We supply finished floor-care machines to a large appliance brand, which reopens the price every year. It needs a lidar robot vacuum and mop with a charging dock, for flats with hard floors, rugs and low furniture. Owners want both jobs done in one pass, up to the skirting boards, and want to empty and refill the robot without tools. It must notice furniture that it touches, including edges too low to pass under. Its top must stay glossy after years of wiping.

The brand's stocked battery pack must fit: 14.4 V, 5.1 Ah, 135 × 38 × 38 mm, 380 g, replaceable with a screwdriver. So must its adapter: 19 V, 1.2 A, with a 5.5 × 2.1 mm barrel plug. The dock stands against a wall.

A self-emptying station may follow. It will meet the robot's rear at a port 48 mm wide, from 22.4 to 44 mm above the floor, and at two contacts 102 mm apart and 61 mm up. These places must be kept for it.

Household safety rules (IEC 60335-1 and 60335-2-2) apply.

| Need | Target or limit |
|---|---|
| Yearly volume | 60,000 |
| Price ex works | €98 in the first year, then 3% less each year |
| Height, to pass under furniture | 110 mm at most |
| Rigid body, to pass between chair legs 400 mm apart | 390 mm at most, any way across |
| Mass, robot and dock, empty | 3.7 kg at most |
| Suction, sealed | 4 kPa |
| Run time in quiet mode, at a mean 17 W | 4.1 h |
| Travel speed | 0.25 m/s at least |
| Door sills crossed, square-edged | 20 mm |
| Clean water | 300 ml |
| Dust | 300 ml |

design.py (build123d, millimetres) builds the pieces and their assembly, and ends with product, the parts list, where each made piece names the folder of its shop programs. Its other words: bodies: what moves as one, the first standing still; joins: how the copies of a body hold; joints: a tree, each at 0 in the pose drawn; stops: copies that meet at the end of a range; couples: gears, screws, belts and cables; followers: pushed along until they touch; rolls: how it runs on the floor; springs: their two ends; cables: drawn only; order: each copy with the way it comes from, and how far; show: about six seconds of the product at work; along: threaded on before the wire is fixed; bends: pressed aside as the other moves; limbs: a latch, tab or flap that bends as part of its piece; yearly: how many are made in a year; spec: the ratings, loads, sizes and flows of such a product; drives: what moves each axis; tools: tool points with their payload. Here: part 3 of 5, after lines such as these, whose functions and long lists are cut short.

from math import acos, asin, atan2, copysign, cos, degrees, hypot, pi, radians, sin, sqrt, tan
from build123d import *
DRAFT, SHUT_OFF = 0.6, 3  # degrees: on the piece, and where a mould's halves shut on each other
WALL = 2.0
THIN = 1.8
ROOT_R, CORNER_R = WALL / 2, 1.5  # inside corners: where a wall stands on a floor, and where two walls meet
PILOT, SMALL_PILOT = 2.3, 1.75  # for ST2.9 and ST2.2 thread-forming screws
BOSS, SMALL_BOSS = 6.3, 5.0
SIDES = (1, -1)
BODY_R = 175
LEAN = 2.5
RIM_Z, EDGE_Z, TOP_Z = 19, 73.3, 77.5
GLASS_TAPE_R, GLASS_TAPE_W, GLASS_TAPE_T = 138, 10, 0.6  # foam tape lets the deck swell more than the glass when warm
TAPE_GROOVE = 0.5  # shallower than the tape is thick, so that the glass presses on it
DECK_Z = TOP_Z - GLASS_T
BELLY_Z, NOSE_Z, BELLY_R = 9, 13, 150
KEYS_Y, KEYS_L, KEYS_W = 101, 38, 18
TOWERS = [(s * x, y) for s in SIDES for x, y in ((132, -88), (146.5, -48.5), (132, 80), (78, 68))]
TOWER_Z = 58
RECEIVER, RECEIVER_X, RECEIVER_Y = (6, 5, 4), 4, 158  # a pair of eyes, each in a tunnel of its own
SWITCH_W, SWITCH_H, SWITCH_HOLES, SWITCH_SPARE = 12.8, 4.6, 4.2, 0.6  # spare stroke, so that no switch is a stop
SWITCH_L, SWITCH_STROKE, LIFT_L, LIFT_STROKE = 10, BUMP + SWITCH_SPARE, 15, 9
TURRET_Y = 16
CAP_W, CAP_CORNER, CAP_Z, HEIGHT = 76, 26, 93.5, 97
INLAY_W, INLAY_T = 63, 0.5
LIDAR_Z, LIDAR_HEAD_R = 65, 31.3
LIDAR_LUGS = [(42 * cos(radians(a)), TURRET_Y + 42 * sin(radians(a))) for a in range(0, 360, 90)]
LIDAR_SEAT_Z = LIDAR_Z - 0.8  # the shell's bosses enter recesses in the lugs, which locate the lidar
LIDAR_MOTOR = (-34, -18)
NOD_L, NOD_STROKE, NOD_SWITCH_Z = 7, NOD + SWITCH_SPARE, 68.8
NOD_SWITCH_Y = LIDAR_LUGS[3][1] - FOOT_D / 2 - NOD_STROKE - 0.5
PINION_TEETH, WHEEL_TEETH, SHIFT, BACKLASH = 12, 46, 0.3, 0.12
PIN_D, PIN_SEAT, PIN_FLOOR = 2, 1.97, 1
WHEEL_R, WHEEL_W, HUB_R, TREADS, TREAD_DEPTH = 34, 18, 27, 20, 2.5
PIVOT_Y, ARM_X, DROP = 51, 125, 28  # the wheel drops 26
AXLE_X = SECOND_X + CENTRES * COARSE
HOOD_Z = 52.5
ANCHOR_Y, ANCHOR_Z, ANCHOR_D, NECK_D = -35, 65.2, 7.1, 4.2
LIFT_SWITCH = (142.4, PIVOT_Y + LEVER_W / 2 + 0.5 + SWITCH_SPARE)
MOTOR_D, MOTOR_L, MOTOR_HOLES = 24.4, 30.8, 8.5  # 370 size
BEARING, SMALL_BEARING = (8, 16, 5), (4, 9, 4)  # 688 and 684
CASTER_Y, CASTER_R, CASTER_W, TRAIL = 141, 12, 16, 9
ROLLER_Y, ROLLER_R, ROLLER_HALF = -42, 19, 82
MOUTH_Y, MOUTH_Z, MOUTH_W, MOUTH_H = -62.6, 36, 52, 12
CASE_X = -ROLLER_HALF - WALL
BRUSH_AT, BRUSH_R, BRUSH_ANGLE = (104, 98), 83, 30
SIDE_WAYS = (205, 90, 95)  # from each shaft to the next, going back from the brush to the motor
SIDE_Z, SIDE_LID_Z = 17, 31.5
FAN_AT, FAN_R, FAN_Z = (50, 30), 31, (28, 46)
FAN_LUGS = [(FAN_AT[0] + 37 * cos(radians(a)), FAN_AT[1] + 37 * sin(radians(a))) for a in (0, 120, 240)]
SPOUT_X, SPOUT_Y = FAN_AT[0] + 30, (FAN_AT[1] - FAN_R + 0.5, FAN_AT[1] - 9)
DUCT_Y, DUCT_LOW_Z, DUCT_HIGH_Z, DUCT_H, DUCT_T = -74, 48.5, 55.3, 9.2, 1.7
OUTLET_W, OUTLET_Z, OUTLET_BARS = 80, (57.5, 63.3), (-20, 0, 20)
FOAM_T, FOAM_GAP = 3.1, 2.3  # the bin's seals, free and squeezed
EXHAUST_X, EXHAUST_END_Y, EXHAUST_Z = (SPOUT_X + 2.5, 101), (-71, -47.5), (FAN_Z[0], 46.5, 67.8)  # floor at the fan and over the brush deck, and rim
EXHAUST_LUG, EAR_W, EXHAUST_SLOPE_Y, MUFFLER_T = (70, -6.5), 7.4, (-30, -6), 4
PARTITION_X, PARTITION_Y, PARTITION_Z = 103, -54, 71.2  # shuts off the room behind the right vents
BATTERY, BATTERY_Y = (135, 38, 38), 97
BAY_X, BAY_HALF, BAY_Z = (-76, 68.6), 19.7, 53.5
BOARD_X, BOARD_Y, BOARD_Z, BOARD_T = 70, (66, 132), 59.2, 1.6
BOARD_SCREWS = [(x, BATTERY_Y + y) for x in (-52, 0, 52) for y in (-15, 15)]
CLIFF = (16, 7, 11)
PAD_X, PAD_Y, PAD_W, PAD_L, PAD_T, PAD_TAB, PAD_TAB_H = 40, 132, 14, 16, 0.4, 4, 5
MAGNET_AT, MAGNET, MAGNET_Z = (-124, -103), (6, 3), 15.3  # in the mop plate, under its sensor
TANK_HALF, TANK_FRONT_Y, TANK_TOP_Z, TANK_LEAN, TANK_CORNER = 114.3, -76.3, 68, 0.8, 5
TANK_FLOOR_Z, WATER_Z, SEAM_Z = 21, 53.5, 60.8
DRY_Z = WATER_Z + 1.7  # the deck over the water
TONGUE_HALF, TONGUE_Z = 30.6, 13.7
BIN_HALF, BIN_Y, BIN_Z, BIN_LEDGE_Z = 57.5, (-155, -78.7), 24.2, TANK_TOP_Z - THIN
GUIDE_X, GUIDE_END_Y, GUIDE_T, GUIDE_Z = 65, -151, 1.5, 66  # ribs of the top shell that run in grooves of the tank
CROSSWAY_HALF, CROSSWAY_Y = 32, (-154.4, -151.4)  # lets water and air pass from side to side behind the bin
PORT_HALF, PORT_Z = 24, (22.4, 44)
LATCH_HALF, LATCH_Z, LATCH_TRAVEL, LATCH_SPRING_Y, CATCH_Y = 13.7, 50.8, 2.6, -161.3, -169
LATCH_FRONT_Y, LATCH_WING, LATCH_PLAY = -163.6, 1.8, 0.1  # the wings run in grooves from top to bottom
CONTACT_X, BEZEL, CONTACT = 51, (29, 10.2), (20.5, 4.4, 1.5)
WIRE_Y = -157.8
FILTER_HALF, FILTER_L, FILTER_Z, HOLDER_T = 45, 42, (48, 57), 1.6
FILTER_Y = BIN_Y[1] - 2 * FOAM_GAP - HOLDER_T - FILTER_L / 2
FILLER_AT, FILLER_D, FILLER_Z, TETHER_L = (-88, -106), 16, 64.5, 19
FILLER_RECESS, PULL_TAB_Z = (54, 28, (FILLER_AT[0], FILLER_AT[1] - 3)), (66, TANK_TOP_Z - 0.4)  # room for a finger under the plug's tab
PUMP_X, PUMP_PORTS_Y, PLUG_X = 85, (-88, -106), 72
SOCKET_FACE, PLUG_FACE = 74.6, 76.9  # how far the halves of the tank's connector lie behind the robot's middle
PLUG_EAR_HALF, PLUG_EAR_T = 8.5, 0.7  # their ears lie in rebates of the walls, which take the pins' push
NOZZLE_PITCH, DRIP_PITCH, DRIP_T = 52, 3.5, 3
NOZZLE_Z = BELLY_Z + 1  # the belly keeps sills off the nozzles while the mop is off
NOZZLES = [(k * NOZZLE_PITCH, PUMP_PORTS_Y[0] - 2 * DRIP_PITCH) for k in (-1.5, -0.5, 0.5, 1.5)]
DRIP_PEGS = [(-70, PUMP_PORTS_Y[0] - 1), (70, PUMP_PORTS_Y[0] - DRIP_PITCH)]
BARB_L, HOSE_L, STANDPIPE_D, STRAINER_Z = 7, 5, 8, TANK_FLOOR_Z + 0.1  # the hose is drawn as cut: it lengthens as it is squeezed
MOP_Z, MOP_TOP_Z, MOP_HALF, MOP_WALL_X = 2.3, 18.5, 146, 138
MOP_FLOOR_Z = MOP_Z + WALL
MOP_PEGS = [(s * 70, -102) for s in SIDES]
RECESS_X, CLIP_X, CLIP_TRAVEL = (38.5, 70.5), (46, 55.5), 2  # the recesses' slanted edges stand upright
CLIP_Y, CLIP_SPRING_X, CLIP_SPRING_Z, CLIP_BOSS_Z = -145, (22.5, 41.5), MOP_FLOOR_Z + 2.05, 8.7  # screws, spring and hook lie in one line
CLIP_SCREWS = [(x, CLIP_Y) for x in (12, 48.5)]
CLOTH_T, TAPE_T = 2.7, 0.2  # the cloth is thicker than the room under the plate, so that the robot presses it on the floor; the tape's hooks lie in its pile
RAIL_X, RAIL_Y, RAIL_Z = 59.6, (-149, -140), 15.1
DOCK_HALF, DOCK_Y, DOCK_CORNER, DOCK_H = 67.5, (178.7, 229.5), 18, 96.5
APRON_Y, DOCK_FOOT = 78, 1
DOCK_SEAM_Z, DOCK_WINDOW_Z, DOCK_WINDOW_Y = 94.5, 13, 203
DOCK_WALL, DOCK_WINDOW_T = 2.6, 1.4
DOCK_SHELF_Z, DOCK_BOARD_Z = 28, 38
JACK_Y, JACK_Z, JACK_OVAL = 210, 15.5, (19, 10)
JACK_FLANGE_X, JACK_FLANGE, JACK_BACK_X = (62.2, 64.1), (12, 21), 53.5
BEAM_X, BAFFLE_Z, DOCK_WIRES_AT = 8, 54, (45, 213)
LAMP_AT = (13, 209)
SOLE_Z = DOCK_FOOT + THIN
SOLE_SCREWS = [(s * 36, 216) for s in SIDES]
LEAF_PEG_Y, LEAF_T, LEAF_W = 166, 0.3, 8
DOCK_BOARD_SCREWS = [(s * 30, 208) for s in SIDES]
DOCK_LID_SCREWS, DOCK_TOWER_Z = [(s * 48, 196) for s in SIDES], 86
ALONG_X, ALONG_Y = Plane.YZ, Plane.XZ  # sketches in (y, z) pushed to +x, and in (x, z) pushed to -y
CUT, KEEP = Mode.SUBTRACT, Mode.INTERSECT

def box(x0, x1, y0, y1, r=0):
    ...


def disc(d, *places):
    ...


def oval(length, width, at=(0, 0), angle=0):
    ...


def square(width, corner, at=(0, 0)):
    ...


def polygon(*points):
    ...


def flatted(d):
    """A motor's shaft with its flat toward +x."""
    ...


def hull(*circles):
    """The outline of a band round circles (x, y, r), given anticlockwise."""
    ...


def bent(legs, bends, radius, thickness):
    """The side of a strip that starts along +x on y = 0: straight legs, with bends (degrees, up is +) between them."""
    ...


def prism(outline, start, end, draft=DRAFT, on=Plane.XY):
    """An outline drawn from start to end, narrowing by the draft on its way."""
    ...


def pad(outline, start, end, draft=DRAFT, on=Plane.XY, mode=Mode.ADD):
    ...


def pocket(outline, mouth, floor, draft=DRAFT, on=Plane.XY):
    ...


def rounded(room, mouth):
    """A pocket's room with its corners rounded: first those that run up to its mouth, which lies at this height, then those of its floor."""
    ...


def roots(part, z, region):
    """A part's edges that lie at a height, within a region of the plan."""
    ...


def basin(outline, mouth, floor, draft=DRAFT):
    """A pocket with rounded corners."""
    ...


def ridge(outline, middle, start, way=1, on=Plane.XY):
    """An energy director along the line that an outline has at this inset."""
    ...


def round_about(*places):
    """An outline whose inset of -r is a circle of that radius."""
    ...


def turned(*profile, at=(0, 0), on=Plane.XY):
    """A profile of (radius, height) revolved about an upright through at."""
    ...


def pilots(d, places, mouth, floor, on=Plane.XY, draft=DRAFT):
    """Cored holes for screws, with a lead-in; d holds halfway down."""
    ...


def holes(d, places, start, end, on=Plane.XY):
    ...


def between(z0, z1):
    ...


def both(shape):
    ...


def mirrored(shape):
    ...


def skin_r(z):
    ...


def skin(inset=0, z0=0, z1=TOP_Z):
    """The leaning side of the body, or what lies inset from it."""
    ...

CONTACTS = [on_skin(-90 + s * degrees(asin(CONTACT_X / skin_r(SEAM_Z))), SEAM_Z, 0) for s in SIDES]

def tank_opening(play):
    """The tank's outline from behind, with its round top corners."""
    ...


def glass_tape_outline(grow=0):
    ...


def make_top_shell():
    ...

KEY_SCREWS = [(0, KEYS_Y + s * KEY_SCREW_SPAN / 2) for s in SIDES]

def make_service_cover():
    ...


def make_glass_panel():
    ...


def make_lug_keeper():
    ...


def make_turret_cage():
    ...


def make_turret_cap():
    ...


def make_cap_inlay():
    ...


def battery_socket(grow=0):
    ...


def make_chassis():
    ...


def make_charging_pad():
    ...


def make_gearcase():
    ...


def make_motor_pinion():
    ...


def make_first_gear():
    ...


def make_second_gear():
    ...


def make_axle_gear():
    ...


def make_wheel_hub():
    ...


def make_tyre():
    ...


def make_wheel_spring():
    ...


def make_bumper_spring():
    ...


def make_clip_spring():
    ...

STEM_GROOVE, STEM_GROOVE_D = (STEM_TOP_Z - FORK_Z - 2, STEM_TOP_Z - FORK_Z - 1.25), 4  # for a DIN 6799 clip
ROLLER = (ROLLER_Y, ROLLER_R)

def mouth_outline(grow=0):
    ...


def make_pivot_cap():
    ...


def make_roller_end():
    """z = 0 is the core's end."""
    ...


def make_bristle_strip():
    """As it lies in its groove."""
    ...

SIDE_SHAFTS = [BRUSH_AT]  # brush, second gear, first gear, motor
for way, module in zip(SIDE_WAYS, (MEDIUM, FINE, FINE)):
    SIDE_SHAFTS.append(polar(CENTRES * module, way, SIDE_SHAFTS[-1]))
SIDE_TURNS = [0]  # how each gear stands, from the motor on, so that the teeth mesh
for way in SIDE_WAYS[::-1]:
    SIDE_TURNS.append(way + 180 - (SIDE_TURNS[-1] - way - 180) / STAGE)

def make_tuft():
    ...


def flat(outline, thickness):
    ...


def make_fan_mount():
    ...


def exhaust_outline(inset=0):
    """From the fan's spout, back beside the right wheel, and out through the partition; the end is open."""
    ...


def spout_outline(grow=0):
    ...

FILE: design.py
def make_exhaust_cover():
    rim = EXHAUST_Z[2]
    with BuildPart() as p:
        pad(exhaust_outline(), rim, rim + DUCT_T, 0)
        inset = DUCT_T + 0.25
        corners = box(EXHAUST_X[0] + inset, EXHAUST_X[1] - inset, 0, SPOUT_Y[1] + 2 - inset, CORNER_R) + box(0, PARTITION_X, -90, 10)  # the lip clears the exhaust's round corners
        pad((exhaust_outline(inset) - exhaust_outline(inset + 1.2)) & corners, rim, rim - 1, 0)
        add(ridge(exhaust_outline, DUCT_T / 2, rim, -1) & prism(box(0, PARTITION_X + 2, -90, 90), rim, rim - 1, 0))
    return p.part


def make_spout_gasket():
    """Flat; its own x is the robot's y, and its y the robot's z."""
    return flat(spout_outline(3) - spout_outline(), 3.8)


def make_muffler():  # open-cell; it lines the exhaust's cover, and the air passes under it
    return flat(exhaust_outline(DUCT_T + 1.8) & box(0, EXHAUST_X[1], -90, 90), MUFFLER_T)


# ---- Tank: a dust bin in the middle, water on both sides of it and below it
def tank_outline(z, inset=0):
    back = inset + (z - RIM_Z) * tan(radians(TANK_LEAN))
    return disc(2 * (skin_r(z) - inset)) & box(-TANK_HALF + back, TANK_HALF - back, -200, TANK_FRONT_Y - back)


def tank_form(z0, z1, inset=0):
    return skin(inset, z0, z1) & prism(box(-TANK_HALF + inset, TANK_HALF - inset, -200, TANK_FRONT_Y - inset), RIM_Z, TOP_Z, TANK_LEAN)


def bin_outline(grow=0, front=BIN_Y[1]):
    return box(-BIN_HALF - grow, BIN_HALF + grow, BIN_Y[0] - grow, 0, 10 + grow) & box(-100, 100, -200, front)


def tank_notches():
    """Openings that lie on the seam between the tank and its cover: contacts, air outlet, spring pins and latch."""
    cuts = [prism(oval(*BEZEL), -4, 2, 0, plane) for plane in CONTACTS]
    outlet = box(-OUTLET_W / 2, OUTLET_W / 2, -81, -70) - [box(x - 0.8, x + 0.8, -90, -60) for x in OUTLET_BARS]
    rebate = box(PLUG_X - PLUG_EAR_HALF - 0.2, PLUG_X + PLUG_EAR_HALF + 0.2, -PLUG_FACE - PLUG_EAR_T - 0.04, -70)
    for outline, low, high in ((outlet, *OUTLET_Z), (box(PLUG_X - 7, PLUG_X + 7, -81, -70) + rebate, SEAM_Z - 2.5, SEAM_Z + 2.5)):
        cuts += [solid for z in (low, high) for solid in prism(outline, SEAM_Z, z).solids()]
    notch = box(-LATCH_HALF - 0.3, LATCH_HALF + 0.3, LATCH_Z - LATCH_TRAVEL, 90, 3) & polygon((-LATCH_HALF, 30), (LATCH_HALF, 30), (LATCH_HALF + 0.35, SEAM_Z), (LATCH_HALF + 0.25, TANK_TOP_Z - THIN), (-LATCH_HALF - 0.25, TANK_TOP_Z - THIN), (-LATCH_HALF - 0.35, SEAM_Z))
    return cuts + [prism(notch, 168, 180, 0, ALONG_Y)]


def crossway(grow=0):
    return box(-CROSSWAY_HALF - grow, CROSSWAY_HALF + grow, BIN_Y[0] - 5, CROSSWAY_Y[1] + grow)


def water_room():
    port = prism(box(-PORT_HALF - 2.4, PORT_HALF + 2.4, -190, CROSSWAY_Y[0]), SEAM_Z, TANK_FLOOR_Z - 1)
    dust = prism(bin_outline(THIN, -60) - crossway(), SEAM_Z, TANK_FLOOR_Z - 1)
    sides = rounded(tank_form(TANK_FLOOR_Z, WATER_Z, THIN) - [port, dust], TANK_FLOOR_Z)
    return sides + (tank_form(TANK_FLOOR_Z, BIN_Z - THIN, THIN) - port)


def bin_room():
    """The crossway stands in it, at the back."""
    over = prism(bin_outline() & crossway(2 * WALL), SEAM_Z, DRY_Z)
    return rounded(prism(bin_outline() - crossway(THIN), SEAM_Z, BIN_Z), SEAM_Z) + rounded(over, SEAM_Z)


def latch_guides(start, end):
    """The ribs either side of each of the latch's wings; they are closest at their root."""
    x, back, front = LATCH_HALF + LATCH_PLAY + 0.05, CATCH_Y - LATCH_PLAY, CATCH_Y + LATCH_WING + LATCH_PLAY
    ribs = [box(x, x + 3.4, -180, back), box(x, x + 3.4, front, front + 1.6), box(x + LATCH_WING + 0.15, x + 3.4, back, front)]
    return both(prism(Sketch() + ribs, start, end) & skin(0.8))


def port_seat(inset=0):
    return box(-19 + inset, 19 - inset, 27 + inset, 37 - inset, 1)


def make_tank():
    deck, back, well = DRY_Z, BIN_Y[0] - THIN, LATCH_Z - LATCH_TRAVEL
    outlet, intake = [(PUMP_X, y) for y in PUMP_PORTS_Y]
    with BuildPart() as p:
        add(tank_form(TANK_FLOOR_Z, SEAM_Z))
        add([water_room(), bin_room()], mode=CUT)
        # The dry room above the water, with its ribs, the filler's neck and the latch's well
        dry = tank_outline(SEAM_Z, 1.5) - bin_outline(THIN, -60) - box(-17.6, 17.6, -190, -100) - disc(FILLER_D + 6.6, FILLER_AT)
        basin(dry, SEAM_Z, deck)
        for x in (34, 70, 104):
            add(both(prism(box(x - 0.6, x + 0.6, -190, -sqrt(162**2 - x**2)), deck, SEAM_Z - 1.5) & skin(1)))
        add(both(rounded(prism(tank_outline(SEAM_Z, 1.8) & box(17.8, PORT_HALF + 0.2, -190, back - 0.2), SEAM_Z, PORT_Z[1] + THIN), SEAM_Z)), mode=CUT)
        pocket(tank_outline(SEAM_Z, 1.5) & box(-LATCH_HALF - 2.4, LATCH_HALF + 2.4, -190, back), SEAM_Z, well)
        add(latch_guides(well, SEAM_Z))
        add([ridge(lambda inset: tank_outline(SEAM_Z, inset), 0.75, SEAM_Z), ridge(round_about(FILLER_AT), -FILLER_D / 2 - 2.6, SEAM_Z)])
        add(ridge(lambda inset: bin_outline(-inset, -60), -THIN / 2, SEAM_Z) & tank_form(SEAM_Z, TANK_TOP_Z, 0.75))
        pocket(box(-19, 19, WIRE_Y - 0.9, WIRE_Y + 0.9), SEAM_Z, SEAM_Z - 1.9, 0)  # a contact's lead crosses the well
        pad(disc(FILLER_D + 3.2, FILLER_AT), SEAM_Z, FILLER_Z)
        pocket(disc(FILLER_D, FILLER_AT), FILLER_Z, WATER_Z)
        # The pump's two standpipes: one is welded to the floor's outlet, the other takes the strainer
        pad(disc(STANDPIPE_D, outlet), WATER_Z, TANK_FLOOR_Z)
        pad(disc(STANDPIPE_D, intake), WATER_Z, STRAINER_Z + 2)
        fillet(roots(p.part, WATER_Z, disc(STANDPIPE_D + 1, outlet, intake)), ROOT_R)
        socket = deck - BARB_L - 0.3
        bore = [(2.95, deck), (2.45, deck - 0.6), (2.45, socket), (1.92, socket), (1.67, STRAINER_Z + 5), (1.67, TANK_FLOOR_Z)]
        add([turned((0, deck), *bore, (0, TANK_FLOOR_Z), at=at) for at in (outlet, intake)], mode=CUT)
        add(tank_notches(), mode=CUT)
        # The emptying port behind, which this dock does not use and is left blind, and the dirt's inlet in front
        pocket(box(-PORT_HALF, PORT_HALF, *PORT_Z, 0.6), 176, -back, on=ALONG_Y)
        pocket(port_seat(), -back, -back - 0.9, 0, ALONG_Y)
        pocket(mouth_outline(), 75, 81, 0, ALONG_Y)
    return p.part


def sump_outline(inset=0):
    return disc(2 * (BODY_R - inset)) & box(-TONGUE_HALF + inset, TONGUE_HALF - inset, -200, -98 - inset)


def clip_rail():
    hook = polygon((RAIL_X, RIM_Z), (RAIL_X, RAIL_Z), (RAIL_X - 2, RAIL_Z), (RAIL_X - 2, RAIL_Z - 0.9), (RAIL_X - 0.8, RAIL_Z - THIN), (RAIL_X + THIN, RAIL_Z - THIN), (RAIL_X + THIN + 0.1, RIM_Z))
    return prism(hook, 100, 180, 0, ALONG_Y) & prism(box(0, 100, *RAIL_Y), RIM_Z, 0)


def make_tank_floor():
    outlet = [(PUMP_X, PUMP_PORTS_Y[0])]
    with BuildPart() as p:
        add(tank_form(RIM_Z, TANK_FLOOR_Z))
        pad(sump_outline(), RIM_Z, TONGUE_Z)
        pad(tank_outline(TANK_FLOOR_Z, THIN + 0.25) - tank_outline(TANK_FLOOR_Z, THIN + 1.45) - box(-PORT_HALF - 4, PORT_HALF + 4, -200, -100), TANK_FLOOR_Z, TANK_FLOOR_Z + 1, 0)
        pocket(sump_outline(THIN), TANK_FLOOR_Z + 1, TONGUE_Z + THIN)
        for x in (-10, 10):
            add(prism(box(x - 0.6, x + 0.6, -190, -150), TONGUE_Z + 1, TONGUE_Z + 3.5) & prism(sump_outline(1), 10, 20, 0))
        add(both(clip_rail()))
        pad(disc(2, *DRIP_PEGS), RIM_Z, RIM_Z - 2, 0)
        pad(disc(4, *MOP_PEGS), RIM_Z, RIM_Z - 6)
        add([ridge(lambda inset: tank_outline(TANK_FLOOR_Z, inset), THIN / 2, TANK_FLOOR_Z), ridge(round_about(*outlet), -2.6, TANK_FLOOR_Z)])
        holes(1.5, outlet, RIM_Z, TANK_FLOOR_Z)
    return p.part


def guide_groove(grow=0):
    """The right one, with its flared mouth."""
    half, front = GUIDE_T / 2 + 0.1 + grow, TANK_FRONT_Y
    side = [(half, GUIDE_END_Y - 1.5 - grow), (half, front - 12), (half + 1.5, front - 1), (half + 1.5, front + 1)]
    return polygon(*[(GUIDE_X + dx, y) for dx, y in side], *[(GUIDE_X - dx, y) for dx, y in side[::-1]])


def filler_recess(grow=0):
    length, width, at = FILLER_RECESS
    return oval(length + 2 * grow, width + 2 * grow, at, 90)


def make_tank_cover():
    ceiling, floor, peg = TANK_TOP_Z - THIN, SEAM_Z + WALL, (FILLER_AT[0], FILLER_AT[1] + TETHER_L)
    with BuildPart() as p:
        add(tank_form(SEAM_Z, TANK_TOP_Z, -1) & prism(tank_opening(0), 60, 180, 0, ALONG_Y) & skin() & prism(box(-200, 200, -200, TANK_FRONT_Y), RIM_Z, TOP_Z, TANK_LEAN))
        room = prism(tank_outline(SEAM_Z, 1.5) - bin_outline(2 * THIN, -60) - filler_recess(1.6), SEAM_Z, ceiling, LEAN)
        add(room & prism(tank_opening(-THIN + 0.1), 60, 180, 0, ALONG_Y), mode=CUT)
        add(latch_guides(ceiling, SEAM_Z))
        add(both(prism(guide_groove(1.3) + box(BIN_HALF + 2, GUIDE_X, TANK_FRONT_Y - 12, TANK_FRONT_Y), ceiling, GUIDE_Z - 1.5) & tank_form(SEAM_Z, TANK_TOP_Z, 0.8)))
        add(both(prism(guide_groove(), TANK_TOP_Z, GUIDE_Z)), mode=CUT)
        pocket(bin_outline(), BIN_LEDGE_Z, SEAM_Z)
        pocket(bin_outline(THIN, -60), TANK_TOP_Z, BIN_LEDGE_Z)
        pocket(filler_recess(), TANK_TOP_Z, floor)
        pocket(disc(FILLER_D + 3.7, FILLER_AT), floor, SEAM_Z)
        pad(disc(3, peg), floor, PULL_TAB_Z[1] - 0.2)
        pocket(box(-6.4, 6.4, CATCH_Y - 0.3, LATCH_FRONT_Y + 0.3), ceiling, TANK_TOP_Z, 0)
        add(tank_notches(), mode=CUT)
    return p.part


def inside_bin(inset):
    return bin_outline(-inset, BIN_Y[1] - inset)


def filter_outline(grow=0):
    return box(-FILTER_HALF - grow, FILTER_HALF + grow, FILTER_Y - FILTER_L / 2 - grow, FILTER_Y + FILTER_L / 2 + grow, grow)


def filter_window(y):
    """The clean air's way out of the filter's holder, as far as y."""
    return prism(box(-OUTLET_W / 2, OUTLET_W / 2, *OUTLET_Z), -FILTER_Y - FILTER_L / 2 - FOAM_GAP + 0.5, -y, 0, ALONG_Y)


def clip_window(x):
    """Where a tab of the pre-filter snaps into the holder and keeps both filters in, as far as x."""
    return prism(box(FILTER_Y - 6.5, FILTER_Y + 6.5, FILTER_Z[0] - 1.55, FILTER_Z[0] + 0.2), FILTER_HALF + FOAM_GAP - 0.5, x, 0, ALONG_X)


def make_bin_lid():
    grips = Sketch() + [box(s * 3.2, s * 19, -149, -137, 3) for s in SIDES]
    with BuildPart() as p:
        pad(bin_outline(THIN - 0.25, BIN_Y[1] + 1.6), BIN_LEDGE_Z, TANK_TOP_Z, 0)
        pad(filter_outline(FOAM_GAP + HOLDER_T) - filter_outline(FOAM_GAP), BIN_LEDGE_Z, FILTER_Z[0] - 3.2)
        for x in (-30, 0, 30):  # ribs that keep the filter down
            pad(box(x - 0.7, x + 0.7, FILTER_Y - FILTER_L / 2 - FOAM_GAP - 0.8, FILTER_Y + 13), BIN_LEDGE_Z, FILTER_Z[1])
        pad(Sketch() + [box(s * 1.6, s * 20.6, -150.6, -135.4, 4.6) for s in SIDES], BIN_LEDGE_Z, 58.4)
        fillet(roots(p.part, BIN_LEDGE_Z, bin_outline()), ROOT_R)
        pocket(box(-60, 60, BIN_Y[1] - FOAM_GAP - 0.6, -60), BIN_LEDGE_Z, BIN_LEDGE_Z - 2 * ROOT_R, 0)  # the seal's seat, which stays square
        pad(inside_bin(FOAM_GAP) - inside_bin(FOAM_GAP + 1.3), BIN_LEDGE_Z, OUTLET_Z[1] + 0.1)
        add([filter_window(BIN_Y[1]), *both(clip_window(BIN_HALF))], mode=CUT)
        basin(grips, TANK_TOP_Z, 60)  # for finger and thumb
    return p.part


def make_lid_seal():
    return flat(inside_bin(FOAM_GAP - FOAM_T) - inside_bin(FOAM_GAP), BIN_LEDGE_Z - OUTLET_Z[1] - 0.1)


def make_filter_seal():
    return flat(filter_outline(FOAM_T) - box(-FILTER_HALF + 0.2, FILTER_HALF - 0.2, FILTER_Y - FILTER_L / 2 + 0.2, FILTER_Y + FILTER_L / 2 - 0.2), 3)


def make_outlet_seal():
    """Flat; its own y is the robot's z. The lid's seal closes it at the top."""
    half, (low, high) = OUTLET_W / 2, OUTLET_Z
    return flat(box(-half - 4, half + 4, low - 4, high + 0.1) - box(-half, half, low, high + 1), FOAM_T)


def make_inlet_flap():
    return flat(box(-MOUTH_W / 2 - 2, MOUTH_W / 2 + 2, -MOUTH_H / 2 - 2, MOUTH_H / 2 + 4, 2), 0.5)


def make_port_blank():
    face = -BIN_Y[0] + THIN
    with BuildPart() as p:
        pad(box(-PORT_HALF + 0.9, PORT_HALF - 0.9, PORT_Z[0] + 1.4, PORT_Z[1] - 1, 0.8), face, face + 1.6, 0, ALONG_Y)
        pad(box(-22.4, 22.4, 25, 39.6, 0.8) - box(-21, 21, 26.4, 38.2, 0.4), face + 1.6, face + 6, on=ALONG_Y)
        pad(box(-21.5, 21.5, 40.8, 42.2, 0.5), face + 1.6, face + 5, on=ALONG_Y)
        pad(port_seat(0.1) - box(-17.6, 17.6, 28.4, 35.6, 0.4), face, face - 0.8, 0, ALONG_Y)
        add(ridge(lambda inset: box(-21 + inset, 21 - inset, 25.4 + inset, 38.6 - inset), 0, face, -1, ALONG_Y))
    return p.part


def make_tank_latch():
    top, root, face, front = TANK_TOP_Z - THIN, -CATCH_Y, 172.3, -LATCH_FRONT_Y
    body = box(-LATCH_HALF, LATCH_HALF, LATCH_Z, 90, 3) & box(-20, 20, 0, top)
    hook = polygon((CATCH_Y, top - 0.5), (LATCH_FRONT_Y, top - 0.5), (LATCH_FRONT_Y, TANK_TOP_Z), (CATCH_Y + 0.6, TANK_TOP_Z + 2.1), (CATCH_Y, TANK_TOP_Z + 2.15))
    with BuildPart() as p:
        pad(body, root, face, on=ALONG_Y)  # a flat face
        pad(body, root, front, on=ALONG_Y)
        pad(box(-LATCH_HALF - LATCH_WING, LATCH_HALF + LATCH_WING, LATCH_Z, top), root, root - LATCH_WING, 0, ALONG_Y)
        pocket(box(-LATCH_HALF + 1.6, LATCH_HALF - 1.6, LATCH_Z + 1.6, top - 1.4, 1.8), face, front + 1.5, on=ALONG_Y)
        seat = box(-3.7, 3.7, LATCH_Z + 3, top - 0.1) - box(-2.3, 2.3, 0, top - THIN)
        pad(seat, front, -LATCH_SPRING_Y - 2.3, on=ALONG_Y)
        pad(hook, -6, 6, 0, ALONG_X)
    return p.part


def make_contact_bezel():
    with BuildPart() as p:
        pad(oval(*BEZEL), -2.4, 0.3, 0)
        chamfer(p.edges().group_by(Axis.Z)[-1], 0.4)
        pocket(oval(CONTACT[0] + 0.15, CONTACT[1] + 0.15), 0.3, -0.4, 0)
        pocket(oval(10, 2.4), -2.4, 0, 0)
    return p.part


def make_rear_contact():
    return flat(oval(*CONTACT[:2]), CONTACT[2])


def make_fill_plug():
    """A vented head on a thin skirt with one sealing bead, a pull tab behind and a tether in front."""
    r, z, (under, top) = FILLER_D / 2, FILLER_Z, PULL_TAB_Z
    skirt = [(r - 0.3, z), (r - 0.3, z - 2.2), (r + 0.2, z - 2.9), (r + 0.2, z - 3.3), (r - 0.7, z - 4.6), (r - 1.4, z - 4.6), (r - 1.5, under)]
    with BuildPart() as p:
        add(turned((0.7, top), (r + 1.5, top), (r + 1.5, z), *skirt, (0.7, under)))
        pad(box(-7, 7, -r - 12, -r + 3, 2.5), under, top, 0)
        pad(box(-2, 2, r, TETHER_L), under, under + 1, 0)
        pad(disc(6.4, (0, TETHER_L)), SEAM_Z + WALL, top, 0)
        holes(2.6, [(0, TETHER_L)], SEAM_Z, top)
    return p.part


def drip_tree(inset=0):
    """From the pump to the middle, and from there by two forks, so that all four ways are of one length."""
    half, (feed, fork, row) = 0.75 - inset, [PUMP_PORTS_Y[0] - k * DRIP_PITCH for k in range(3)]
    runs = [(0, PUMP_X, feed, feed), (0, 0, fork, feed), (-NOZZLE_PITCH, NOZZLE_PITCH, fork, fork)]
    for x in (-NOZZLE_PITCH, NOZZLE_PITCH):
        runs += [(x, x, row, fork), (x - NOZZLE_PITCH / 2, x + NOZZLE_PITCH / 2, row, row)]
    return Sketch() + [box(x0 - half, x1 + half, y0 - half, y1 + half) for x0, x1, y0, y1 in runs]


def make_drip_rail():
    floor, groove, tip = RIM_Z - DRIP_T, RIM_Z - 1.2, NOZZLE_Z
    with BuildPart() as p:
        pad(box(NOZZLES[0][0] - 3.5, PUMP_X + 3, NOZZLES[0][1] - 2.5, PUMP_PORTS_Y[0] + 2.5, 1), RIM_Z, floor, 0)
        pocket(drip_tree(), RIM_Z, groove, 0)
        add(ridge(drip_tree, -0.5, RIM_Z))
        pad(disc(4.2, *NOZZLES), floor, tip, 1.5)
        pocket(disc(1.8, *NOZZLES), tip, floor)
        holes(0.8, NOZZLES, floor, groove)  # they meter each stroke of the pump
        holes(2.2, DRIP_PEGS, floor, RIM_Z)
    return p.part


# ---- Mop
def mop_outline(inset=0):
    with BuildSketch() as s:
        add(disc(2 * (BODY_R - inset)) & box(-MOP_HALF + inset, MOP_HALF - inset, -200, TANK_FRONT_Y - inset * 0.2))
        fillet(s.vertices().group_by(Axis.Y)[-1], 12)
        fillet(s.vertices().filter_by(lambda v: abs(abs(v.X) - MOP_HALF + inset) < 0.01).group_by(Axis.Y)[0], 8)
    return s.sketch


def make_mop_plate():
    def wall(inset):
        recesses = [box(s * (RECESS_X[0] - 2 - inset), s * (RECESS_X[1] + inset), -200, -153 + inset) for s in SIDES]
        return (disc(2 * (BODY_R - 0.15 - inset)) & box(-MOP_WALL_X + inset, MOP_WALL_X - inset, -200, -96 + 2 * inset)) - recesses

    screws, seat = [(s * x, y) for s in SIDES for x, y in CLIP_SCREWS], CLIP_SPRING_X[0]
    with BuildPart() as p:
        pad(mop_outline(), MOP_Z, MOP_FLOOR_Z, 0)
        pad(wall(0) - wall(THIN + 0.2), MOP_FLOOR_Z, MOP_TOP_Z)
        add(both(prism(polygon((-108, MOP_TOP_Z), (-90, MOP_TOP_Z - 4.5), (-90, 25), (-108, 25)), MOP_WALL_X - 8, MOP_HALF, 0, ALONG_X)), mode=CUT)  # the wall's ends slope down
        screen = (disc(2 * BODY_R - 5) - disc(2 * BODY_R - 8.4)) & box(RECESS_X[0] - 2.5, CLIP_X[0] - CLIP_TRAVEL - 0.05, -200, 0)
        add(both(prism(screen, MOP_FLOOR_Z, MOP_TOP_Z - 0.4)))
        add(both(prism((disc(2 * BODY_R - 0.3) - disc(2 * BODY_R - 7)) & box(RECESS_X[0] - 3, RECESS_X[0], -200, 0), MOP_FLOOR_Z, MOP_TOP_Z)))
        pocket(box(-TONGUE_HALF - 0.5, TONGUE_HALF + 0.5, -200, -160), MOP_TOP_Z, TONGUE_Z - 0.3)
        add(both(prism(box(CLIP_X[0] - CLIP_TRAVEL - 0.3, CLIP_X[1] + 0.3, -155, -149), MOP_TOP_Z, MOP_FLOOR_Z)), mode=CUT)
        # Ribs, sockets for the tank's pegs and the magnet, and bosses and spring seats for the clips
        ribs = [box(-128, 128, -112.6, -111.4), box(-108, 108, -131.6, -130.4)] + [box(x - 0.6, x + 0.6, -sqrt(173.5**2 - x**2), -94) for x in (-95, -22, 22, 95)]
        pad(Sketch() + ribs - box(-30, 30, CLIP_Y - 6, CLIP_Y + 6), MOP_FLOOR_Z, MOP_FLOOR_Z + 3.5)
        pad(disc(7.4, *MOP_PEGS), MOP_FLOOR_Z, RIM_Z)
        pocket(disc(4.3, *MOP_PEGS), RIM_Z, MOP_FLOOR_Z)
        pad(disc(SMALL_BOSS, *screws), MOP_FLOOR_Z, CLIP_BOSS_Z)
        pilots(SMALL_PILOT, screws, CLIP_BOSS_Z, MOP_Z)
        fin = polygon((seat - 1.6, MOP_FLOOR_Z), (seat, MOP_FLOOR_Z), (seat, CLIP_SPRING_Z + 0.6), (seat - 1.1, CLIP_SPRING_Z + 2), (seat - 1.5, CLIP_SPRING_Z + 2))
        add(both(prism(fin, -CLIP_Y - 3, -CLIP_Y + 3, 0, ALONG_Y) & prism(box(0, 50, CLIP_Y - 2, CLIP_Y + 2), MOP_FLOOR_Z, 20)))
        pad(disc(MAGNET[0] + 3.4, MAGNET_AT), MOP_FLOOR_Z, MOP_TOP_Z - 0.1)
        pocket(disc(MAGNET[0] + 0.15, MAGNET_AT), MOP_TOP_Z, MAGNET_Z)
        pocket(disc(MAGNET[0] - 1, MAGNET_AT), MAGNET_Z, MOP_FLOOR_Z)
        holes(6, NOZZLES, MOP_Z, MOP_FLOOR_Z)
    return p.part


CLIP_Z = (MOP_FLOOR_Z + 0.1, RAIL_Z + 0.25, RIM_Z - 0.3)  # its sole, its barb and its tip
CLIP_SLOTS = [(x + CLIP_TRAVEL / 2, y) for x, y in CLIP_SCREWS]
CLIP_TUNNEL_X = (CLIP_SPRING_X[0] - 1.9, CLIP_SPRING_X[1])


def clip_hook_form(side):
    """A mop clip's hook tapers, as does the steel under its barb."""
    return prism(side, 130, 160, 0, ALONG_Y) & prism(box(0, 100, RAIL_Y[0] + 0.2, RAIL_Y[1] - 0.8), CLIP_Z[0], 30, SHUT_OFF)


def clip_hollows():
    """What is formed from below: the button's inside, the spring's tunnel and the screws' slots."""
    button = disc(2 * BODY_R - 4) & box(CLIP_X[0] + 1.7, CLIP_X[1] - 1.7, -200, -155.3)
    tunnel = box(*CLIP_TUNNEL_X, CLIP_Y - 2.25, CLIP_Y + 2.25)
    slots = Sketch() + [oval(SMALL_BOSS + 0.1 + CLIP_TRAVEL, SMALL_BOSS + 0.3, at) for at in CLIP_SLOTS]
    return [prism(outline, CLIP_Z[0], top) for outline, top in ((button, MOP_TOP_Z - 2.5), (tunnel, CLIP_SPRING_Z + 2.2), (slots, CLIP_BOSS_Z))]


def make_right_mop_clip():
    (low, catch, top), slots, tunnel = CLIP_Z, CLIP_SLOTS, CLIP_TUNNEL_X
    button = disc(2 * BODY_R - 0.4) & box(*CLIP_X, -200, -153.5)
    hook = polygon((RAIL_X - 4.2, low), (RAIL_X - 2.45, low), (RAIL_X - 2.3, catch), (RAIL_X - 0.6, catch), (RAIL_X - 0.6, catch + 0.4), (RAIL_X - 2.1, top), (RAIL_X - 4.05, top))
    with BuildPart() as p:
        pad(button, low, MOP_TOP_Z - 0.8)
        pad(box(*CLIP_X, -154, CLIP_Y) + box(slots[0][0], RAIL_X - 2.8, CLIP_Y - 4.2, CLIP_Y + 4.2), low, low + WALL, 0)
        add(clip_hook_form(hook))
        pad(Sketch() + [oval(8.6 + CLIP_TRAVEL, 8.6, at) for at in slots], low, CLIP_BOSS_Z - 0.2)
        pad(box(tunnel[0] - 1.4, tunnel[1] + 1.4, CLIP_Y - 3.7, CLIP_Y + 3.7), low, CLIP_SPRING_Z + 3.6)
        add(clip_hollows(), mode=CUT)
    return p.part


def make_left_mop_clip():
    return mirrored(make_right_mop_clip())


def make_mop_cloth():
    return flat(mop_outline(), CLOTH_T)  # out to the plate's rim, so that it reaches the skirting board


# ---- Dock
def tower_outline(inset=0):
    return box(-DOCK_HALF + inset, DOCK_HALF - inset, DOCK_Y[0] + inset, DOCK_Y[1] - inset, DOCK_CORNER - inset)


def tower(inset=0):
    return prism(tower_outline(inset), DOCK_FOOT, DOCK_SEAM_Z)


def apron(inset=0):
    """The wedge under the robot's nose, which sweeps up into the tower."""
    with BuildSketch() as side:
        with BuildLine():
            Polyline((DOCK_Y[0] + 25, DOCK_WINDOW_Z - 1 - inset), (DOCK_Y[0] + 25, -5), (APRON_Y - 5, -5), (APRON_Y - 5, 2.3 - inset), (162, 7.4 - inset))
            ThreePointArc((162, 7.4 - inset), (172, 8.9 - inset), (DOCK_Y[0] + 1, DOCK_WINDOW_Z - 1 - inset))
            Line((DOCK_Y[0] + 1, DOCK_WINDOW_Z - 1 - inset), (DOCK_Y[0] + 25, DOCK_WINDOW_Z - 1 - inset))
        make_face()
    plan = box(-DOCK_HALF + 0.1 + inset, DOCK_HALF - 0.1 - inset, APRON_Y + inset, 240, 16 - inset)
    edge = prism(plan, DOCK_FOOT, 3.6 - inset / 2, DRAFT) + prism(box(-DOCK_HALF + 0.2 + inset, DOCK_HALF - 0.2 - inset, APRON_Y - 40, 260), 3.6 - inset / 2, 14, 35)
    return prism(side.sketch, -70, 70, 0, ALONG_X) & edge & prism(plan, DOCK_FOOT, 14)


def dock_window_form():
    front = box(-80, DOCK_WINDOW_Y, DOCK_WINDOW_Z, 120, 6) & polygon((0, 0), (DOCK_WINDOW_Y - 1, 0), (DOCK_WINDOW_Y + 0.2, 110), (0, 110))
    return prism(front, -80, 80, 0, ALONG_X) - tower(DOCK_WINDOW_T)


SOLE_Y = 120


def sole_outline(inset=0):
    return (tower_outline(DOCK_WALL + inset) + box(-DOCK_HALF + DOCK_WALL + inset, DOCK_HALF - DOCK_WALL - inset, SOLE_Y + inset, DOCK_Y[0] + DOCK_CORNER + 2)) - caster_slot(THIN + inset)


def caster_slot(grow=0):
    return oval(2 * (CASTER_Y + 21 + grow), 42 + 2 * grow, angle=90)


def jack_slot():
    """The socket's flange slides up it from below."""
    (inner, outer), (width, height) = JACK_FLANGE_X, JACK_FLANGE
    outline = box(inner - 0.05, outer + 0.05, JACK_Y - width / 2 - 0.1, JACK_Y + width / 2 + 0.1) + box(inner - 4, inner, JACK_Y - 4.6, JACK_Y + 4.6)
    return prism(outline, JACK_Z + height / 2 + 0.1, JACK_Z - height / 2, -DRAFT)


def dock_hollows():
    """What is formed from below: the room under the shelf and the apron, and the sole's seat."""
    return [rounded(tower(DOCK_WALL) & between(0, DOCK_SHELF_Z), DOCK_FOOT), apron(THIN) & prism(sole_outline(), DOCK_FOOT, 14), prism(sole_outline(), DOCK_FOOT, SOLE_Z)]


def dock_screw_wells():
    return prism(disc(7, *DOCK_LID_SCREWS), DOCK_TOWER_Z - WALL, DOCK_SHELF_Z - 1, -DRAFT)


def sole_boss_hollows():
    return prism(disc(3.6, *SOLE_SCREWS), DOCK_SHELF_Z + THIN, SOLE_Z + 13.6)

def make_dock_body():
    leaves = [(s * PAD_X, LEAF_PEG_Y) for s in SIDES]
    with BuildPart() as p:
        add([tower(), apron()])
        add(dock_window_form() & between(DOCK_WINDOW_Z, 100), mode=CUT)
        add(dock_hollows(), mode=CUT)
        pocket(caster_slot(), 14, DOCK_FOOT)
        basin(tower_outline(DOCK_WALL + 0.9), DOCK_SEAM_Z, DOCK_SHELF_Z + THIN)
        pocket(box(-24, 24, 170, 190), DOCK_SEAM_Z, DOCK_BOARD_Z)  # the beacon looks out here
        slit = box(0.7, 2.4, 181, 195.5)  # ribs that part the beacon into a narrow middle beam and one to each side
        shade = polygon((BEAM_X - 1.6, 181), (BEAM_X + 0.1, 181), (BEAM_X - 2, 195.5), (BEAM_X - 3.7, 195.5))
        add([rib for outline in (slit, shade) for rib in both(prism(outline, DOCK_SHELF_Z + 1, BAFFLE_Z))])
        channel = box(JACK_FLANGE_X[0] - 2, DOCK_HALF, JACK_Y - JACK_FLANGE[0] / 2 - 2, JACK_Y + JACK_FLANGE[0] / 2 + 2)
        add(prism(channel, DOCK_SHELF_Z + 0.5, JACK_Z - JACK_FLANGE[1] / 2) & tower(DOCK_WINDOW_T + 0.4))
        add(jack_slot(), mode=CUT)
        pocket(oval(*JACK_OVAL, (JACK_Y, JACK_Z), 90), JACK_FLANGE_X[1], 70, 0, ALONG_X)
        # Bosses, the wires' hole and the contacts' slots
        pad(disc(BOSS + 0.5, *SOLE_SCREWS), DOCK_SHELF_Z + 0.5, SOLE_Z + 2.6)
        pilots(PILOT, SOLE_SCREWS, SOLE_Z + 2.6, SOLE_Z + 12)
        add(sole_boss_hollows(), mode=CUT)
        pad(disc(SMALL_BOSS + 0.2, *DOCK_BOARD_SCREWS), DOCK_SHELF_Z + 1, DOCK_BOARD_Z)
        pilots(SMALL_PILOT, DOCK_BOARD_SCREWS, DOCK_BOARD_Z, DOCK_SHELF_Z + THIN)
        pad(disc(10.4, *DOCK_LID_SCREWS), DOCK_TOWER_Z, DOCK_SHELF_Z + 1, -DRAFT)
        fillet(roots(p.part, DOCK_SHELF_Z + THIN, disc(13, *DOCK_LID_SCREWS)), ROOT_R)
        add(dock_screw_wells(), mode=CUT)
        holes(3.2, DOCK_LID_SCREWS, DOCK_TOWER_Z - WALL, DOCK_TOWER_Z)
        pocket(oval(14, 7, DOCK_WIRES_AT, 90), DOCK_SHELF_Z + THIN, DOCK_SHELF_Z, 0)
        pad(disc(SMALL_BOSS + 1, *leaves), 7, SOLE_Z + LEAF_T)
        pad(disc(2, *leaves), SOLE_Z + LEAF_T, DOCK_FOOT + 0.3, 0)
        add(both(prism(box(PAD_X - LEAF_W / 2 - 0.6, PAD_X + LEAF_W / 2 + 0.6, PAD_Y - 9, PAD_Y + 17), 10, 3, 0)), mode=CUT)
    return p.part


def make_dock_window():
    with BuildPart() as p:
        add(dock_window_form() & tower())
    return p.part


def make_dock_lid():
    top = (DOCK_SEAM_Z - DOCK_FOOT) * tan(radians(DRAFT))
    with BuildPart() as p:
        pad(tower_outline(top), DOCK_SEAM_Z, DOCK_H, 1)
        chamfer(p.edges().group_by(Axis.Z)[-1], 0.4)
        pad(tower_outline(DOCK_WALL + 1.05) - tower_outline(DOCK_WALL + 2.3), DOCK_SEAM_Z, DOCK_SEAM_Z - 2.5, 0)
        pad(disc(5, LAMP_AT), DOCK_SEAM_Z, DOCK_SEAM_Z - 1, 0)
        pad(disc(BOSS, *DOCK_LID_SCREWS), DOCK_SEAM_Z, DOCK_TOWER_Z)
        pilots(PILOT, DOCK_LID_SCREWS, DOCK_TOWER_Z, DOCK_SEAM_Z + 0.3)
        holes(2.1, [LAMP_AT], DOCK_SEAM_Z - 2, DOCK_H)
        holes(2.7, [LAMP_AT], DOCK_H - 0.6, DOCK_H)
    return p.part


def make_dock_sole():
    with BuildPart() as p:
        pad(sole_outline(0.25), DOCK_FOOT, SOLE_Z, 0)
        pad(disc(9.4, *SOLE_SCREWS), SOLE_Z, SOLE_Z + 2.6, 0)
        pad(box(*JACK_FLANGE_X, JACK_Y - 4, JACK_Y + 4), SOLE_Z, JACK_Z - JACK_FLANGE[1] / 2, 0)  # keeps the socket up
        holes(6.2, SOLE_SCREWS, DOCK_FOOT, SOLE_Z + 1)
        holes(3.2, SOLE_SCREWS, DOCK_FOOT, SOLE_Z + 2.6)
        holes(2.3, [(s * PAD_X, LEAF_PEG_Y) for s in SIDES], DOCK_FOOT, SOLE_Z)
    return p.part


LEAF_BENDS, LEAF_R, LEAF_HOLE = (40, -40, -55), 1, 3.5
LEAF_RISE = NOSE_Z - PAD_T - SOLE_Z - LEAF_T
LEAF_LEGS = (22, (LEAF_RISE - (2 * LEAF_R + LEAF_T) * (1 - cos(radians(40)))) / sin(radians(40)), 5, 4)


def make_dock_contact():
    with BuildPart() as p:
        pad(Sketch(bent(LEAF_LEGS, LEAF_BENDS, LEAF_R, LEAF_T)), -LEAF_W / 2, LEAF_W / 2, 0, ALONG_Y)
        holes(2, [(LEAF_HOLE, 0)], 0, LEAF_T)
    return p.part


# ---- Boards, bare
MAIN_BOARD = (-BOARD_X, BOARD_X, *BOARD_Y)


def make_main_board():
    return flat(box(*MAIN_BOARD, 2) - disc(2.7, *BOARD_SCREWS), BOARD_T)


KEY_BOARD = (-13, 22, KEYS_Y - 29, KEYS_Y + 29)


def make_key_board():
    return flat(box(*KEY_BOARD, 2) - disc(2.7, *KEY_SCREWS), BOARD_T)


DOCK_BOARD = (-38, 38, 196, 223)


def make_dock_board():
    return flat(box(*DOCK_BOARD, 2) - disc(2.7, *DOCK_BOARD_SCREWS), BOARD_T)


# ---- Bought parts, by their outsides
def screw(d, length, head, height):
    with BuildPart() as p:
        add(turned((0, -length), (d * 0.3, -length), (d / 2, -length + d * 0.4), (d / 2, 0), (head / 2, 0), (head / 2, height * 0.55), (head * 0.32, height), (0, height)))
        pocket(box(-head * 0.27, head * 0.27, -0.3, 0.3) + box(-0.3, 0.3, -head * 0.27, head * 0.27), height, height * 0.35, 0)
    return p.part


def ring(outer, inner, height):
    return flat(disc(outer) - disc(inner), height)


def motor_can(d, length, nose, shaft, span, thread, encoder=False):
    """z = 0 is the front face; the shaft points to +z."""
    with BuildPart() as p:
        pad(disc(d), 0, -length, 0)
        chamfer(p.edges().filter_by(GeomType.CIRCLE), 0.6)
        pad(disc(nose), 0, 1.7, 0)
        if encoder:
            pad(disc(d - 1.4) & box(-8, 20, -20, 20), -length, -length - 1.6, 0)
            pad(box(7.5, 11, -4.5, 4.5), -length - 1.6, -length - 5.5, 0)
        else:
            pad(box(-1, 1, -9, -8) + box(-1, 1, 8, 9), -length, -length - 2, 0)
        holes(d - 6.5, [(0, 0)], -5, -length + 3)
        holes(shaft + 0.1, [(0, 0)], 2, -length - 2)
        holes(thread, [(0, s * span) for s in SIDES], 0, -3.5)
    return p.part


def motor_rotor(d, length, shaft, reach, encoder=False):
    with BuildPart() as p:
        pad(disc(shaft), 2.2, -length - (4.6 if encoder else 0), 0)
        pad(flatted(shaft), 2.2, reach, 0)
        pad(disc(d - 7.5), -5.2, -length + 3.2, 0)
        if encoder:  # eight-pole magnet disc
            pad(disc(13), -length - 2.4, -length - 4.6, 0)
    return p.part


def make_fan():
    low, high = FAN_Z
    mouth, near, far = SPOUT_X - FAN_AT[0], *(y - FAN_AT[1] for y in SPOUT_Y)
    lugs = [(x - FAN_AT[0], y - FAN_AT[1]) for x, y in FAN_LUGS]
    with BuildPart() as p:
        pad(disc(2 * FAN_R) + box(0, mouth, near, far), low, high, 0)
        pad(Sketch() + [hull((0, 0, 8), (*lug, 4.3)) for lug in lugs], low, low + WALL, 0)
        pad(disc(34), low, low - 11, 0)
        pocket(disc(2 * FAN_R - 3) + box(0, mouth + 1, near + 1.5, far - 1.5), low + WALL, high - 1.5, 0)
        holes(30, [(0, 0)], high, high - 2)
        holes(3.1, [(0, 0)], low + WALL, low - 9)
        holes(NECK_D + 1, lugs, low, low + WALL)
    return p.part


def make_impeller():
    low, high = FAN_Z[0] + 3, FAN_Z[1] - 3
    with BuildPart() as p:
        pad(disc(3), FAN_Z[0] - 8.8, low + 5, 0)
        pad(disc(52), low, low + 1, 0)
        pad(disc(52) - disc(31), high - 1, high, 0)
        with PolarLocations(0, 9):
            pad(polygon((12, 0), (13, 0), (21, -14.5), (20.2, -15)), low + 1, high - 1, 0)
    return p.part


def make_lidar():
    motor = (LIDAR_MOTOR[0], LIDAR_MOTOR[1] - TURRET_Y)
    lugs = [(x, y - TURRET_Y) for x, y in LIDAR_LUGS]
    with BuildPart() as p:
        pad(hull((0, 0, 34), (*motor, 13.5)), LIDAR_Z - 4, LIDAR_Z, 0)
        pad(Sketch() + [hull((0, 0, 9), (*lug, 3.6)) for lug in lugs], LIDAR_Z - WALL, LIDAR_Z, 0)
        pad(disc(MOTOR_D, motor), LIDAR_Z - 4, LIDAR_Z - 16, 0)
        pad(disc(20), LIDAR_Z, LIDAR_Z + 6, 0)
        pad(disc(9, motor), LIDAR_Z, LIDAR_Z + 5, 0)
        pad(hull((0, 0, 24.6), (*motor, 5.9)) - hull((0, 0, 23.1), (*motor, 4.4)), LIDAR_Z + 2.4, LIDAR_Z + 3.9, 0)
        holes(2.4, lugs, LIDAR_Z - WALL, LIDAR_Z)
        holes(4.8, lugs, LIDAR_Z - 4, LIDAR_Z - WALL)
        holes(SMALL_BOSS + 0.4, lugs, LIDAR_SEAT_Z, LIDAR_Z)
    return p.part


def make_lidar_head():
    top = CAP_Z - 3
    with BuildPart() as p:
        add(turned((10.05, LIDAR_Z + 0.2), (23, LIDAR_Z + 0.2), (23, LIDAR_Z + 6), (LIDAR_HEAD_R, LIDAR_Z + 6), (LIDAR_HEAD_R, top - 1), (LIDAR_HEAD_R - 1, top), (0, top), (0, LIDAR_Z + 6.2), (10.05, LIDAR_Z + 6.2)))
        for x in (-17.5, 14):  # laser and camera
            holes(11, [(x, 84)], 20, 40, ALONG_Y)
    return p.part


def make_battery():
    length, width, height = BATTERY
    return flat(box(-width / 2, width / 2, 0, height, 9), length)


def make_battery_pad():
    return flat(box(-50, 50, -9, 9, 2), 1)


def make_battery_connector():
    with BuildPart() as p:
        pad(battery_socket(), BAY_Z - 9, BAY_Z + THIN, 0)
        pad(battery_socket(1), BAY_Z + THIN, BAY_Z + THIN + 1.2, 0)
    return p.part


def switch_case(length, stroke):
    """z = 0 is its side; the plunger comes out of the face y = 0."""
    with BuildPart() as p:
        pad(box(-SWITCH_W / 2, SWITCH_W / 2, -length, 0, 0.5), 0, SWITCH_H, 0)
        holes(2.3, [(s * SWITCH_HOLES, -length / 2) for s in SIDES], 0, SWITCH_H)
        holes(2.9, [(0, SWITCH_H / 2)], 0, 4 + stroke, ALONG_Y)
        holes(3.8, [(0, SWITCH_H / 2)], 3, 4 + stroke, ALONG_Y)
    return p.part


def switch_plunger(stroke):
    with BuildPart() as p:
        pad(disc(2.8, (0, SWITCH_H / 2)), -stroke - 0.5, 3, 0, ALONG_Y)
        pad(disc(3.7, (0, SWITCH_H / 2)), 3, 4, 0, ALONG_Y)
    return p.part


def make_cliff_sensor():
    with BuildPart() as p:
        pad(box(-CLIFF[0] / 2, CLIFF[0] / 2, -CLIFF[1] / 2, CLIFF[1] / 2), 0, CLIFF[2], 0)
        holes(4, [(-3.8, 0), (3.8, 0)], 0, 1.5)
    return p.part


def make_speaker():
    with BuildPart() as p:
        add(turned((0, 2), (12, 0.3), (12, 0), (14, 0), (14, 2.5), (7, 4), (7, 6), (0, 6)))
    return p.part


def make_reset_switch():
    with BuildPart() as p:
        pad(square(6, 0.4), 0, 3.6, 0)
        pad(disc(3.4), 3.6, 6.5, 0)
    return p.part


def make_pump():
    deck = DRY_Z
    ports = [(PUMP_X, y) for y in PUMP_PORTS_Y]
    with BuildPart() as p:
        pad(box(PUMP_X - 8, PUMP_X + 12, PUMP_PORTS_Y[1] - 5, PUMP_PORTS_Y[0] + 4, 2), deck, deck + 10, 0)
        pad(disc(3.4, *ports), deck, deck - BARB_L, 0)  # each barb squeezes its sleeve of hose into a standpipe
        holes(1.6, ports, deck - BARB_L, deck + 4)
        pocket(box(PUMP_X - 4, PUMP_X + 4, PUMP_PORTS_Y[1] - 1, PUMP_PORTS_Y[0] + 1), deck + 3, deck + 6, 0)
    return p.part


def make_strainer():
    with BuildPart() as p:
        pad(disc(10), 0, 2, 0)
        pad(disc(3.4), 2, 6, 0)
        holes(1.8, [(0, 0)], 0, 6)
        with PolarLocations(0, 4):
            pocket(box(-6, 6, -0.6, 0.6), 0, 1.2, 0)
    return p.part


def make_filter():
    with BuildPart() as p:
        pad(filter_outline(), *FILTER_Z, 0)
        with Locations((0, FILTER_Y)), GridLocations(4, 0, 21, 1):
            pocket(box(-1.5, 1.5, -FILTER_L / 2 + 2, FILTER_L / 2 - 2), *FILTER_Z, 0)
    return p.part


def make_pre_filter():
    low, tip = FILTER_Z[0] - 1.5, FILTER_HALF + FOAM_GAP + 0.8
    with BuildPart() as p:
        pad(filter_outline(2.2), low, FILTER_Z[0], 0)
        tab = polygon((FILTER_HALF, low), (tip, low), (tip, low + 0.3), (FILTER_HALF + 2.2, FILTER_Z[0]), (FILTER_HALF, FILTER_Z[0]))
        add(both(prism(tab, -FILTER_Y - 6, -FILTER_Y + 6, 0, ALONG_Y)))
        with Locations((0, FILTER_Y)), GridLocations(8.6, 9.6, 10, 4):
            pocket(square(7.4, 0), low, FILTER_Z[0], 0)
    return p.part


def spring_pins(face, back, pins):
    """One half of the tank's four-pin connector, in (x, z), between two distances behind the robot's middle."""
    with BuildPart() as p:
        pad(box(PLUG_X - 6.95, PLUG_X + 6.95, SEAM_Z - 2.5, SEAM_Z + 2.5), face, back, 0, ALONG_Y)
        pad(box(PLUG_X - PLUG_EAR_HALF, PLUG_X + PLUG_EAR_HALF, SEAM_Z - 2.5, SEAM_Z + 2.5), face, face + copysign(PLUG_EAR_T, back - face), 0, ALONG_Y)
        pad(disc(1.5, *[(PLUG_X + (k - 1.5) * 2.54, SEAM_Z) for k in range(4)]), face, pins, 0, ALONG_Y)
    return p.part


def make_jack():
    (inner, face), (width, height), at = JACK_FLANGE_X, JACK_FLANGE, (JACK_Y, JACK_Z)
    with BuildPart() as p:
        pad(box(JACK_Y - width / 2, JACK_Y + width / 2, JACK_Z - height / 2, JACK_Z + height / 2), face, inner, 0, ALONG_X)
        pad(square(9, 1, at), inner, JACK_BACK_X, 0, ALONG_X)
        pocket(disc(5.8, at) - disc(2, at), face, face - 9.5, 0, ALONG_X)  # for a 5.5 x 2.1 barrel plug
    return p.part


def make_light_pipe():
    with BuildPart() as p:
        pad(disc(2), 0, -55, 0)
        pad(disc(2.6), 0, -0.6, 0)
    return p.part


def make_clip():
    return flat(disc(9) - disc(STEM_GROOVE_D) - polygon((0, 1.65), (0, -1.65), (5, -2.5), (5, 2.5)), 0.7)


# ---- Places
UP = Rot(180, 0, 0)  # a screw that is driven upward


def along_x(x, y, z, way=1):
    """A piece's z along the robot's x (or against it)."""
    return Plane((x, y, z), x_dir=(0, 1, 0), z_dir=(way, 0, 0)).location


def along_y(x, y, z, way=1):
    return Plane((x, y, z), x_dir=(1, 0, 0), z_dir=(0, way, 0)).location


ARMS = [Plane((s * ARM_X, PIVOT_Y, WHEEL_R), x_dir=(0, -1, 0), z_dir=(s, 0, 0)).location for s in SIDES]  # right, left
AXLES = [arm * Pos(AXLE_X, 0) for arm in ARMS]
ROLLER_AXIS = along_x(0, *ROLLER)
HOME = Location()
LIFT_SWITCHES = [Pos(s * LIFT_SWITCH[0], LIFT_SWITCH[1], HOOD_Z) * Rot(0, 0, 180) for s in SIDES]
NOD_SWITCH = Pos(0, NOD_SWITCH_Y, NOD_SWITCH_Z - SWITCH_H)
BRUSH = Pos(*BRUSH_AT) * Rot(0, 0, SIDE_TURNS[3] + round((BRUSH_ANGLE - SIDE_TURNS[3]) / (360 / WHEEL_TEETH)) * 360 / WHEEL_TEETH)
FLAP_Z = MOUTH_Z + MOUTH_H / 2 + 1
FLAP = Pos(0, BIN_Y[1] - (SEAM_Z - MOUTH_Z) * tan(radians(DRAFT)), MOUTH_Z) * Rot(90 - DRAFT, 0, 0)

if __name__ == "__main__":
    long_screw, slim_screw, small_screw = screw(2.9, 9.5, 5.5, 2.4), screw(2.2, 9.5, 4.2, 1.8), screw(2.2, 6.5, 4.2, 1.8)
    m3_screw, m25_screw, m2_screw = screw(3, 5, 5.6, 2.4), screw(2.5, 5, 5, 2.1), screw(2, 4, 4, 1.6)
    washer, outer_ring, inner_ring = ring(7, 3.2, 0.5), ring(BEARING[1], 10.7, BEARING[2]), ring(10.6, BEARING[0], BEARING[2])
    gearcase, pinion, first_gear, second_gear, axle_gear = make_gearcase(), make_motor_pinion(), make_first_gear(), make_second_gear(), make_axle_gear()
    hub, tyre, wheel_spring, bumper_spring, clip_spring = make_wheel_hub(), make_tyre(), make_wheel_spring(), make_bumper_spring(), make_clip_spring()
    wheel_motor, wheel_rotor = motor_can(MOTOR_D, MOTOR_L, 6.4, 2, MOTOR_HOLES, 3, True), motor_rotor(MOTOR_D, MOTOR_L, 2, 6, True)
    gear_pin, side_pin = flat(disc(PIN_D), 18), flat(disc(PIN_D), 14)
    switch, plunger, lift_switch, lift_plunger = switch_case(SWITCH_L, SWITCH_STROKE), switch_plunger(SWITCH_STROKE), switch_case(LIFT_L, LIFT_STROKE), switch_plunger(LIFT_STROKE)
    cliff_sensor, charging_pad, keeper = make_cliff_sensor(), make_charging_pad(), make_lug_keeper()
    small_outer, small_inner = ring(SMALL_BEARING[1], 5.7, SMALL_BEARING[2]), ring(5.6, SMALL_BEARING[0], SMALL_BEARING[2])
    receiver = flat(box(-RECEIVER[0] / 2, RECEIVER[0] / 2, -RECEIVER[1] / 2, RECEIVER[1] / 2), RECEIVER[2])
    pivot_cap, roller_end, bristles = make_pivot_cap(), make_roller_end(), make_bristle_strip()
    side_tuft, fan_mount, bezel, contact, leaf = make_tuft(), make_fan_mount(), make_contact_bezel(), make_rear_contact(), make_dock_contact()
    foot, hose, hook_tape = flat(disc(10), DOCK_FOOT), ring(5, 3, HOSE_L), flat(box(-20, 20, -8, 8), TAPE_T)
    side_motor = Pos(*SIDE_SHAFTS[3], SIDE_LID_Z + THIN) * Rot(0, 0, SIDE_WAYS[2]) * UP
    idle_seat = along_x(ROLLER_HALF + WALL + 0.2, *ROLLER)
    drive_seat = along_x(CASE_X - WALL - 2.3, *ROLLER)
    assembly = Compound(children=[
        HOME * make_chassis(),  # Chassis-1
        HOME * make_top_shell(),  # Top shell-1
        Pos(0, 0, DECK_Z - TAPE_GROOVE) * flat(glass_tape_outline(), GLASS_TAPE_T),  # Glass tape-1
        HOME * make_glass_panel(),  # Glass panel-1
        HOME * make_service_cover(),  # Service cover-1
        *[Pos(*p, TOWER_Z - WALL) * UP * long_screw for p in TOWERS],  # Shell screw
        Pos(0, TURRET_Y) * make_turret_cage(),  # Turret cage-1
        Pos(0, TURRET_Y) * make_turret_cap(),  # Turret cap-1
        Pos(0, TURRET_Y, HEIGHT - INLAY_T) * make_cap_inlay(),  # Cap inlay-1
        Pos(0, TURRET_Y) * make_lidar(),  # Lidar-1
        Pos(0, TURRET_Y) * make_lidar_head(),  # Lidar head-1
        *[Pos(*p, LIDAR_Z - WALL) * UP * slim_screw for p in LIDAR_LUGS],  # Lidar screw
